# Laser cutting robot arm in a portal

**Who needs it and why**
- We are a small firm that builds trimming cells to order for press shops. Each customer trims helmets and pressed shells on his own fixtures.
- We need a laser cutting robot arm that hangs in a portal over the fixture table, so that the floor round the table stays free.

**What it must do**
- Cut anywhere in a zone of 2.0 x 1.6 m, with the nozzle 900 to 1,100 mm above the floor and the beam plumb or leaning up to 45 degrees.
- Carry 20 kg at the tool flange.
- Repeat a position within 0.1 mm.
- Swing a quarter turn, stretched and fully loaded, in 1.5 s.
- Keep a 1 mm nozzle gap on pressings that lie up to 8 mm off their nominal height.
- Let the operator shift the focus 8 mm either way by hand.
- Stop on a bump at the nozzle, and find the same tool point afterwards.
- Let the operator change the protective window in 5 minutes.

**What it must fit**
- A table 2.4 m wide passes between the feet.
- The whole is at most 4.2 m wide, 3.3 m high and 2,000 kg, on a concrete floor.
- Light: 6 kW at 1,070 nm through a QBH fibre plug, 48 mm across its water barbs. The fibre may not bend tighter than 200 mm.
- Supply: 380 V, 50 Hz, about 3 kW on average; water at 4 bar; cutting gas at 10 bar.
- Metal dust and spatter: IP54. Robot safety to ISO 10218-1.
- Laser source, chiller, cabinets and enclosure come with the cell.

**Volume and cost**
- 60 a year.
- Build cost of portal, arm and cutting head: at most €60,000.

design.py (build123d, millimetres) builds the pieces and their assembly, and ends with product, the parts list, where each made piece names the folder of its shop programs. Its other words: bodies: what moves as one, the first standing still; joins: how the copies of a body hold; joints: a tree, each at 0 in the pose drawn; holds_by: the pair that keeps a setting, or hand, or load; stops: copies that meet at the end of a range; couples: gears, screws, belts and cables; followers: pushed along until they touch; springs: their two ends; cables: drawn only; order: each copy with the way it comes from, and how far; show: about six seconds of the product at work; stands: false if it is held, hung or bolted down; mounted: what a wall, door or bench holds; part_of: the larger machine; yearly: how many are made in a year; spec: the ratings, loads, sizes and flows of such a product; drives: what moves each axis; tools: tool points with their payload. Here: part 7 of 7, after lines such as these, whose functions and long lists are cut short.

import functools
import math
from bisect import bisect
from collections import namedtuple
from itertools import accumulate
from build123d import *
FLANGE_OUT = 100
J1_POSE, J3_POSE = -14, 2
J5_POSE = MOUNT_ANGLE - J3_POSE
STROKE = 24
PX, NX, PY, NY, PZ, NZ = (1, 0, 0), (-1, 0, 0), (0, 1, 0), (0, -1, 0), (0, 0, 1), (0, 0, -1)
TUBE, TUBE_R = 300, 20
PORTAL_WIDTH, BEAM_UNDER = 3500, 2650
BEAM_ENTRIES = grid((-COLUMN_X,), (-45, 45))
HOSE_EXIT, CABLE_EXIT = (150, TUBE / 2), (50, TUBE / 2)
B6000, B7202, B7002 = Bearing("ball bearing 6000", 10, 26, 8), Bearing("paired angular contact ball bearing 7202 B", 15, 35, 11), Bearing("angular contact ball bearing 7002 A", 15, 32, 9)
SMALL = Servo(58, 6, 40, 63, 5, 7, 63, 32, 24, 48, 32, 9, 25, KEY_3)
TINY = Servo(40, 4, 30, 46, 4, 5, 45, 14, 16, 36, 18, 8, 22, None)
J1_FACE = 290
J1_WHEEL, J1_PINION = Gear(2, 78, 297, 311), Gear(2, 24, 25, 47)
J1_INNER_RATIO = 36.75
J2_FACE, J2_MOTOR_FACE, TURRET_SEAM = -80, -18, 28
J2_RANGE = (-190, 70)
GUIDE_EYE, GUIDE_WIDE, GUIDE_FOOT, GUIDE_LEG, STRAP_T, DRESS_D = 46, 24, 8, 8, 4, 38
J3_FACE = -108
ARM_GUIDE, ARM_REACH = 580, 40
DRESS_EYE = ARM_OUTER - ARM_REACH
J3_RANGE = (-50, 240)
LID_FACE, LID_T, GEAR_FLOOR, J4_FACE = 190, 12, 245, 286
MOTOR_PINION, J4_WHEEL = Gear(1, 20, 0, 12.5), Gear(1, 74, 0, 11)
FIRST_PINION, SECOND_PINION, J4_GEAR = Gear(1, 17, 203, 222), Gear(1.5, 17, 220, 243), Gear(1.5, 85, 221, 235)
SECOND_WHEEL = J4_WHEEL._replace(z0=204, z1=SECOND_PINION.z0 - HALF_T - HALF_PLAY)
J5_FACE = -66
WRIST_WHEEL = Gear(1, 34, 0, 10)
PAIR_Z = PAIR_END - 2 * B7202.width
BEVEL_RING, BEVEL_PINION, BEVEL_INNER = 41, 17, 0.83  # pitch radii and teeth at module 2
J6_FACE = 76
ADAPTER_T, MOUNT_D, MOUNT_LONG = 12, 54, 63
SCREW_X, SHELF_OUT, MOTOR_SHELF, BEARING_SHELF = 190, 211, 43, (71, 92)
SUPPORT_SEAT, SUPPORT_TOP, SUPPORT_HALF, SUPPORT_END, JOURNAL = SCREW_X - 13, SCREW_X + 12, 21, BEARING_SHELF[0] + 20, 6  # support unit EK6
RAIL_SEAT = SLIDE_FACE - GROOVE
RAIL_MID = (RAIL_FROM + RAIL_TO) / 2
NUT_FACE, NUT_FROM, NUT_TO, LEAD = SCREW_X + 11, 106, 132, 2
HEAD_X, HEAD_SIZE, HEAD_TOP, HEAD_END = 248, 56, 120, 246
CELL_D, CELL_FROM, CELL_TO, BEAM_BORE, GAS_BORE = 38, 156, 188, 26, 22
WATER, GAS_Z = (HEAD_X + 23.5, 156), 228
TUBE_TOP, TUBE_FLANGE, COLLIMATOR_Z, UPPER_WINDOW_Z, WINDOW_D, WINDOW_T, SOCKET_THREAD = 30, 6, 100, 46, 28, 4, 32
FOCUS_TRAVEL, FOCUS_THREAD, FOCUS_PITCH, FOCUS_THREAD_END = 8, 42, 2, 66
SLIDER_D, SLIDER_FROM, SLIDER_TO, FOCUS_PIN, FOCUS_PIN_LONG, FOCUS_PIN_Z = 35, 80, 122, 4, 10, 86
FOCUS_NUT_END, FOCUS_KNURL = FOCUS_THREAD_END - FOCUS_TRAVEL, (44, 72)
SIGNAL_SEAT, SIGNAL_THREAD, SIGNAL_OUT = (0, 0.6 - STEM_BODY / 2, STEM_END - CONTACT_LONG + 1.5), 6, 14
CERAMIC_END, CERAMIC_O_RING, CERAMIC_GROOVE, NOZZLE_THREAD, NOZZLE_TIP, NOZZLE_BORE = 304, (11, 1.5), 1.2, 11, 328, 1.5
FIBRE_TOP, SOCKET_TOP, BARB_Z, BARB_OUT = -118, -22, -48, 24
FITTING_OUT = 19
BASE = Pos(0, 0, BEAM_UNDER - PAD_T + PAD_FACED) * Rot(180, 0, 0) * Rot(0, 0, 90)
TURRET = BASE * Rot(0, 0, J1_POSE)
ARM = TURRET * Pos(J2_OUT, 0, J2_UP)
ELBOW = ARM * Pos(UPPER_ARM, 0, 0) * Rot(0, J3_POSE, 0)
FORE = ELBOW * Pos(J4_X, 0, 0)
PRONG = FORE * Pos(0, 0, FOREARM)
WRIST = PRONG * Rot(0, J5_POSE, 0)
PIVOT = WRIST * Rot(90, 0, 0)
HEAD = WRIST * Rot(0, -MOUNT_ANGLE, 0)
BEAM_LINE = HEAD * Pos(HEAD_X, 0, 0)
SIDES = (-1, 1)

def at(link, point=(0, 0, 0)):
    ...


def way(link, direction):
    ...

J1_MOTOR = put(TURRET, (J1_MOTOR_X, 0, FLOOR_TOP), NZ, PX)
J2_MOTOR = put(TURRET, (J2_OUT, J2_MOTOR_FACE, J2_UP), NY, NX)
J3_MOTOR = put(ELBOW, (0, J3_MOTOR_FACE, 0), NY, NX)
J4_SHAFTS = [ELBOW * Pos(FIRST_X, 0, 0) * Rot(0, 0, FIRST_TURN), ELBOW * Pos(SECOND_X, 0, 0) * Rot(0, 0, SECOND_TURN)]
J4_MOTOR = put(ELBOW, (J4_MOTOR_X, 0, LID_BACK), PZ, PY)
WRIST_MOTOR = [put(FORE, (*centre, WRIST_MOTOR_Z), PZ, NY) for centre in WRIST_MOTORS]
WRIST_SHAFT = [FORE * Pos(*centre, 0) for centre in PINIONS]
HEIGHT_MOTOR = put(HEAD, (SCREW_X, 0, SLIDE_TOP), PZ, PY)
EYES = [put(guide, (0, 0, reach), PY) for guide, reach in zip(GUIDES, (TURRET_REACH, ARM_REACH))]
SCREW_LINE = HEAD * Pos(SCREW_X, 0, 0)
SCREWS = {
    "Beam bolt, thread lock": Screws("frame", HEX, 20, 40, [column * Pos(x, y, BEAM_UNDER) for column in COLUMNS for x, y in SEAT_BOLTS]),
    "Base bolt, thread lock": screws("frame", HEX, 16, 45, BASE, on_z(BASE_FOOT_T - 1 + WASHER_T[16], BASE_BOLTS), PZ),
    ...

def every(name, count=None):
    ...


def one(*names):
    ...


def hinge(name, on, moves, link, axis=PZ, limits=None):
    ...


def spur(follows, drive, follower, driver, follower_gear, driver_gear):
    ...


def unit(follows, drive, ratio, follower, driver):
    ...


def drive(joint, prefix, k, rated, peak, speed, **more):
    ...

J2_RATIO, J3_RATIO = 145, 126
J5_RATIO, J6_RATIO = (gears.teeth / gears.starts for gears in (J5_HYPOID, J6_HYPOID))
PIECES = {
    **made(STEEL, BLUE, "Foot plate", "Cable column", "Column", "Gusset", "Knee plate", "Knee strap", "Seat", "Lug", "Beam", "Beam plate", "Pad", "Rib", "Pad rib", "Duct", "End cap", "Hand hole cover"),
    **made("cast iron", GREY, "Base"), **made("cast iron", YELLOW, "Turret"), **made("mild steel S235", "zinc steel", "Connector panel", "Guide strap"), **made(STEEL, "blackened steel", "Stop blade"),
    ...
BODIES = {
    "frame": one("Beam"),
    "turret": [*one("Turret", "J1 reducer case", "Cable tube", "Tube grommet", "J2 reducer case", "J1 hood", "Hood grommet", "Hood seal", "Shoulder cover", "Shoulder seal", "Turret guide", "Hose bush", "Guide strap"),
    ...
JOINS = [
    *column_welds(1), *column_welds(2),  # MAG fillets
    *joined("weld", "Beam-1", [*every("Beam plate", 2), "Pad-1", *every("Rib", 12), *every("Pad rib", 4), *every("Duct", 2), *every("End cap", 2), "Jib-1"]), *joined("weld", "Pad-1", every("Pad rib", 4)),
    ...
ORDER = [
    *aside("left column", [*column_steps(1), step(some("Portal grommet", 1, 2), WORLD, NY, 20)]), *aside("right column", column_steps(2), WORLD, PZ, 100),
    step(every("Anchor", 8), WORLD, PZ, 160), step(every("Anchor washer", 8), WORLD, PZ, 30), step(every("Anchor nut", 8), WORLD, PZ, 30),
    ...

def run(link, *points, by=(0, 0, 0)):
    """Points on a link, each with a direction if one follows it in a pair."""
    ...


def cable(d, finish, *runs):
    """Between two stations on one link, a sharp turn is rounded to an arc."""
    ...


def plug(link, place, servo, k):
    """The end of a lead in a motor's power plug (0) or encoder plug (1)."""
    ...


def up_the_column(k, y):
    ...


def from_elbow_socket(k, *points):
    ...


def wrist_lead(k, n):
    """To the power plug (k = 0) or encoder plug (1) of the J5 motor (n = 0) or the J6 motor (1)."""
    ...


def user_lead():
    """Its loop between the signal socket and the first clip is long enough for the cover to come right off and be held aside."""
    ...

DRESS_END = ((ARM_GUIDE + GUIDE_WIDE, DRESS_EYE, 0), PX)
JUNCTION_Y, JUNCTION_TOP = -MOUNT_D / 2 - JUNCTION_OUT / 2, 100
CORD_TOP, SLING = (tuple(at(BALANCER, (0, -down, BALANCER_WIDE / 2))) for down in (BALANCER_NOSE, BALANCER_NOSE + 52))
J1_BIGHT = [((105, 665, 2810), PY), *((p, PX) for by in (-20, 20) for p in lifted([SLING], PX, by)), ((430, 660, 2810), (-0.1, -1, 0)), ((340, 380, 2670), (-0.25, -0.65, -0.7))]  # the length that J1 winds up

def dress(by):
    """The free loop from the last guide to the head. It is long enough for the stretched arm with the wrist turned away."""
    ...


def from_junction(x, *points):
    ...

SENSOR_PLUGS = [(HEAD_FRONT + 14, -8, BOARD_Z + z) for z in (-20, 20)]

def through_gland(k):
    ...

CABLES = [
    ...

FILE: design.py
    cable(6, "black rubber", from_elbow_socket(1, (-16, 50, 160), (-52, 66, 80)), plug("elbow", J4_MOTOR, SMALL, 1)),
    user_lead(),
    *(wrist_lead(k, n) for k in range(2) for n in range(2)),
    cable(DRESS_D, "black rubber", run("frame", (-1560, -420, 39), (-1585, -290, 48)), up_the_column(1, BEAM_ENTRIES[1][1]),
          run("frame", ((HOSE_EXIT[0] - 170, -20, HOSE_EXIT[1]), PX), ((HOSE_EXIT[0], TUBE / 2, HOSE_EXIT[1]), PY), by=(0, 0, BEAM_UNDER)), run("frame", *J1_BIGHT),
          [("turret", Vector(at(EYES[0])), Vector(way(EYES[0], PZ)))], run("turret", ((190, -302, 600), (1, 0.12, 0.25))), run("upper arm", ((ARM_GUIDE - GUIDE_WIDE, DRESS_EYE, 0), PX), DRESS_END)),
    cable(DRESS_D + 6, "grey fabric", run("frame", *J1_BIGHT[1:3])), cable(2, "steel", run("frame", (CORD_TOP, NZ), (SLING, NZ))),
    cable(26, "black rubber", dress((0, 8, 0)), run("flange", ((-110, -365, -85), (0.6, 0.8, 0.05)), ((60, -150, -45), (0.55, 0.7, 0.45)), ((140, JUNCTION_Y, JUNCTION_TOP), PZ))),
    cable(8, "#f2dc3c plastic", dress((-4, -24, -8)), run("head", ((-50, -390, -155), (0.45, 0.9, 0.05)), ((205, -80, -225), (0.4, 0.75, 0.15)), ((HEAD_X, 0, FIBRE_TOP), PZ))),
    cable(6, "#19b4e6 plastic", dress((12, -14, 12)), run("head", ((-95, -400, -65), (0.7, 0.7, 0.05)), ((200, -110, -25), (0.7, 0.6, 0.4)), ((258, -68, 60), (0.2, -0.05, 1)), ((270, -76, 124), PZ), ((WATER[0], -HEAD_SIZE / 2 - FITTING_OUT, WATER[1]), PY))),
    cable(6, "#19b4e6 plastic", dress((14, -20, 20)), run("head", ((-90, -404, -75), (0.7, 0.7, 0.05)), ((180, -160, -50), (0.65, 0.75, 0)), ((HEAD_X, -BARB_OUT, BARB_Z), PY))),
    cable(6, "#19b4e6 plastic", run("head", ((WATER[0], HEAD_SIZE / 2 + FITTING_OUT, WATER[1]), PY), (268, 84, 118), (253, 62, -18), ((HEAD_X, BARB_OUT, BARB_Z), NY))),
    cable(6, "white plastic", dress((18, -30, 22)), run("head", ((-85, -412, -50), (0.7, 0.7, 0.05)), ((160, -170, -8), (0.55, 0.8, 0.1)), ((217, -25, 1), (0, 1, 0.1)), (220, 52, 34), (237, 86, 185), ((HEAD_X, HEAD_SIZE / 2 + FITTING_OUT, GAS_Z), NY))),
    cable(5, "black rubber", from_junction(152, (139, -7, 14), (142, 42, -5)), plug("flange", HEIGHT_MOTOR, TINY, 0)),
    cable(5, "black rubber", from_junction(128, (150, -35, -60), (175, 15, -155), (178, 58, -85)), plug("flange", HEIGHT_MOTOR, TINY, 1)),
    cable(4, "black rubber", run("flange", ((122, JUNCTION_Y, 112), NX), (105, -46, 106), ((92, -MOUNT_D / 2, 92), PY))),
    cable(4, "black rubber", run("flange", ((158, JUNCTION_Y, 110), PX), (215, -52, 70)), run("head", (277, -30, 64), *through_gland(0), SENSOR_PLUGS[0])),
    cable(3, "white plastic", run("head", ((HEAD_X, SIGNAL_SEAT[1] - SIGNAL_OUT, SIGNAL_SEAT[2]), NY), (258, -50, 250), (280, -54, 215), (289, -56, 191), *through_gland(1), SENSOR_PLUGS[1])),
]

product = {
    "name": "Portal laser cutting robot arm",
    "yearly": 60,
    "pieces": PIECES,
    "bodies": {body: members + [copy for name, group in SCREWS.items() if group.body == body for copy in every(name)] for body, members in BODIES.items()},
    "joins": JOINS,

    # J1 and J2 have hard stops just past their ranges. J3's range is the forearm's turn against the upper arm; at its ends the arm is still 55 from the harness loop.
    "joints": [
        hinge("J1", "frame", "turret", BASE * Pos(0, 0, J1_FACE - 30), PZ, (-170 - J1_POSE, 170 - J1_POSE)),
        hinge("J2", "turret", "upper arm", ARM * Pos(0, J2_FACE, 0), PY, J2_RANGE),
        hinge("J3", "upper arm", "elbow", ELBOW * Pos(0, J3_FACE, 0), PY, J3_RANGE),
        hinge("J4", "elbow", "forearm", FORE * Pos(0, 0, J4_FACE - 8), PZ, (-200, 200)),
        hinge("J5", "forearm", "wrist", PRONG * Pos(0, J5_FACE - 6, 0), PY, (-180 - J5_POSE, 180 - J5_POSE)),
        hinge("J6", "wrist", "flange", WRIST * Pos(0, 0, J6_FACE - 6), PZ, (-450, 450)),
        {"name": "height", "type": "slide", "on": "flange", "moves": "head", "at": at(HEAD, (RAIL_SEAT + 8, 0, RAIL_MID)), "axis": way(HEAD, PZ), "range": [-STROKE / 2, STROKE / 2]},
        {"name": "focus ring", "type": "screw", "on": "head", "moves": "focus ring", "at": at(BEAM_LINE, (0, 0, FOCUS_NUT_END)), "axis": way(HEAD, PZ), "pitch": FOCUS_PITCH,
         "range": [side * 180 * FOCUS_TRAVEL / FOCUS_PITCH for side in SIDES], "holds_by": one("Focus O-ring", "Focus ring")},
        {"name": "collimator", "type": "slide", "on": "head", "moves": "collimator", "at": at(BEAM_LINE, (0, 0, COLLIMATOR_Z)), "axis": way(HEAD, PZ), "range": [-FOCUS_TRAVEL / 2, FOCUS_TRAVEL / 2]},
        hinge("J1 centre gear", "turret", "J1 centre gear", TURRET * Pos(0, 0, J1_FACE - 20)), hinge("J1 rotor", "turret", "J1 rotor", J1_MOTOR, NZ),
        hinge("J2 rotor", "turret", "J2 rotor", J2_MOTOR, NZ), hinge("J3 rotor", "elbow", "J3 rotor", J3_MOTOR, NZ),
        hinge("J4 second shaft", "elbow", "J4 second shaft", J4_SHAFTS[1] * Pos(0, 0, GEAR_FLOOR)), hinge("J4 first shaft", "elbow", "J4 first shaft", J4_SHAFTS[0] * Pos(0, 0, GEAR_FLOOR)), hinge("J4 rotor", "elbow", "J4 rotor", J4_MOTOR),
        hinge("J5 pinion shaft", "forearm", "J5 pinion shaft", WRIST_SHAFT[0] * Pos(0, 0, PAIR_Z + B7202.width)), hinge("J5 rotor", "forearm", "J5 rotor", WRIST_MOTOR[0]),
        hinge("cross shaft", "wrist", "cross shaft", PIVOT * Pos(0, 0, -J5_FACE)), hinge("J6 pinion shaft", "forearm", "J6 pinion shaft", WRIST_SHAFT[1] * Pos(0, 0, PAIR_Z + B7202.width)), hinge("J6 rotor", "forearm", "J6 rotor", WRIST_MOTOR[1]),
        hinge("height screw", "flange", "height screw", SCREW_LINE * Pos(0, 0, (BEARING_SHELF[0] + SUPPORT_END) / 2)),
    ],
    "couples": [
        unit("J1 centre gear", "J1", -J1_INNER_RATIO, "J1 centre gear-1", "J1 reducer carrier-1"), spur("J1 rotor", "J1 centre gear", "J1 pinion-1", "J1 centre gear-1", J1_PINION, J1_WHEEL),
        unit("J2 rotor", "J2", J2_RATIO, "J2 input gear-1", "J2 reducer carrier-1"), unit("J3 rotor", "J3", -J3_RATIO, "J3 input gear-1", "J3 reducer carrier-1"),
        spur("J4 second shaft", "J4", "Second pinion shaft-1", "J4 gear-1", SECOND_PINION, J4_GEAR), spur("J4 first shaft", "J4 second shaft", "First pinion shaft-1", "Second wheel-1", FIRST_PINION, SECOND_WHEEL),
        spur("J4 rotor", "J4 first shaft", "Motor pinion-1", "J4 wheel-1", MOTOR_PINION, J4_WHEEL),
        unit("J5 pinion shaft", "J5", J5_RATIO, "J5 hypoid pinion-1", "J5 hypoid ring-1"), spur("J5 rotor", "J5 pinion shaft", "Motor pinion-2", "Wrist wheel-1", MOTOR_PINION, WRIST_WHEEL),
        unit("cross shaft", "J6", -BEVEL_RING / BEVEL_PINION, "Bevel pinion-1", "Bevel ring-1"), unit("J6 pinion shaft", "cross shaft", J6_RATIO, "J6 hypoid pinion-1", "J6 hypoid ring-1"),
        spur("J6 rotor", "J6 pinion shaft", "Motor pinion-3", "Wrist wheel-2", MOTOR_PINION, WRIST_WHEEL), unit("height screw", "height", -360 / LEAD, "Ball screw-1", "Ball nut-1"),
    ],
    "stops": [{"joint": "height", "at": -STROKE / 2, "between": one("Head carrier", "Slide body")}, {"joint": "height", "at": STROKE / 2, "between": one("Head carrier", "Slide stop")},
              *({"joint": "collimator", "at": side * FOCUS_TRAVEL / 2, "between": one("Focus pin", "Collimator tube")} for side in SIDES)],
    "followers": [{"joint": "collimator", "between": one("Focus pin", "Focus ring"), "toward": -1}],
    "springs": [{"copy": "Focus spring-1", "from": ["collimator", at(BEAM_LINE, (0, 0, SLIDER_TO))], "to": ["head", at(BEAM_LINE, (0, 0, CELL_FROM))]}],
    # The amplifier limits the motors to these peaks: J2 and J3 to their reducers', J1 and J4 to J6 to what teeth and keys bear. J1's reducer is sized for the tilting moment.
    "drives": [drive("J1", "Main", 1, 490, 1225, 195), drive("J2", "Main", 2, 1225, 3060, 175), drive("J3", "Elbow", 1, 412, 1030, 180), drive("J4", "Wrist", 1, 80, 140, 360), drive("J5", "Wrist", 2, 65, 140, 360),
               drive("J6", "Wrist", 3, 45, 70, 550, **{"with": "J5"}), drive("height", "Height", 1, 400, 1200, 200)],
    "tools": [{"on": "Flange-1", "at": at(WRIST, (0, 0, FLANGE_OUT)), "payload_kg": 20}],
    "cables": CABLES,
    "order": ORDER,
    "show": [
        {"move": {"J1": 15, "J2": -24, "J3": 12, "J5": 12}, "seconds": 1.2},
        {"move": {"J1": 28, "J2": -30, "J3": 30, "J4": -30, "J5": -5, "J6": 50, "height": STROKE / 2}, "light": True, "seconds": 1.2},
        {"move": {"J1": 15, "J2": -26, "J3": 40, "J4": 0, "J5": 10, "J6": 0, "height": -STROKE / 2}, "seconds": 1.2},
        {"move": {"J1": 2, "J2": -30, "J3": 30, "J4": 30, "J5": -5, "J6": -50, "height": STROKE / 2}, "seconds": 1.2},
        {"move": {"J1": 0, "J2": 0, "J3": 0, "J4": 0, "J5": 0, "J6": 0, "height": 0}, "light": False, "seconds": 1.4},
    ],
    "stands": False,
    "mounted": [*every("Foot plate", 2), *every("Anchor", 8)],
    "part_of": "laser cutting cell with its concrete floor",
    # The mass is the arm's 250 kg and an estimate of 1,500 kg for the portal.
    "spec": {"grams": 1750000, "size": [PORTAL_WIDTH + 260, None, None], "volts": 380, "watts": 3000, "ip": 54,
             "flows": [{"of": "water", "bar": 4, "in": at(HEAD, (WATER[0], 2 - HEAD_SIZE / 2 - FITTING_OUT, WATER[1])), "out": at(HEAD, (WATER[0], HEAD_SIZE / 2 + FITTING_OUT - 2, WATER[1])), "bore": 2},
                       {"of": "nitrogen", "bar": 10, "in": at(HEAD, (HEAD_X, HEAD_SIZE / 2 + FITTING_OUT - 2, GAS_Z)), "out": at(HEAD, (HEAD_X, 0, NOZZLE_TIP - 2)), "bore": 1.4}]},
}
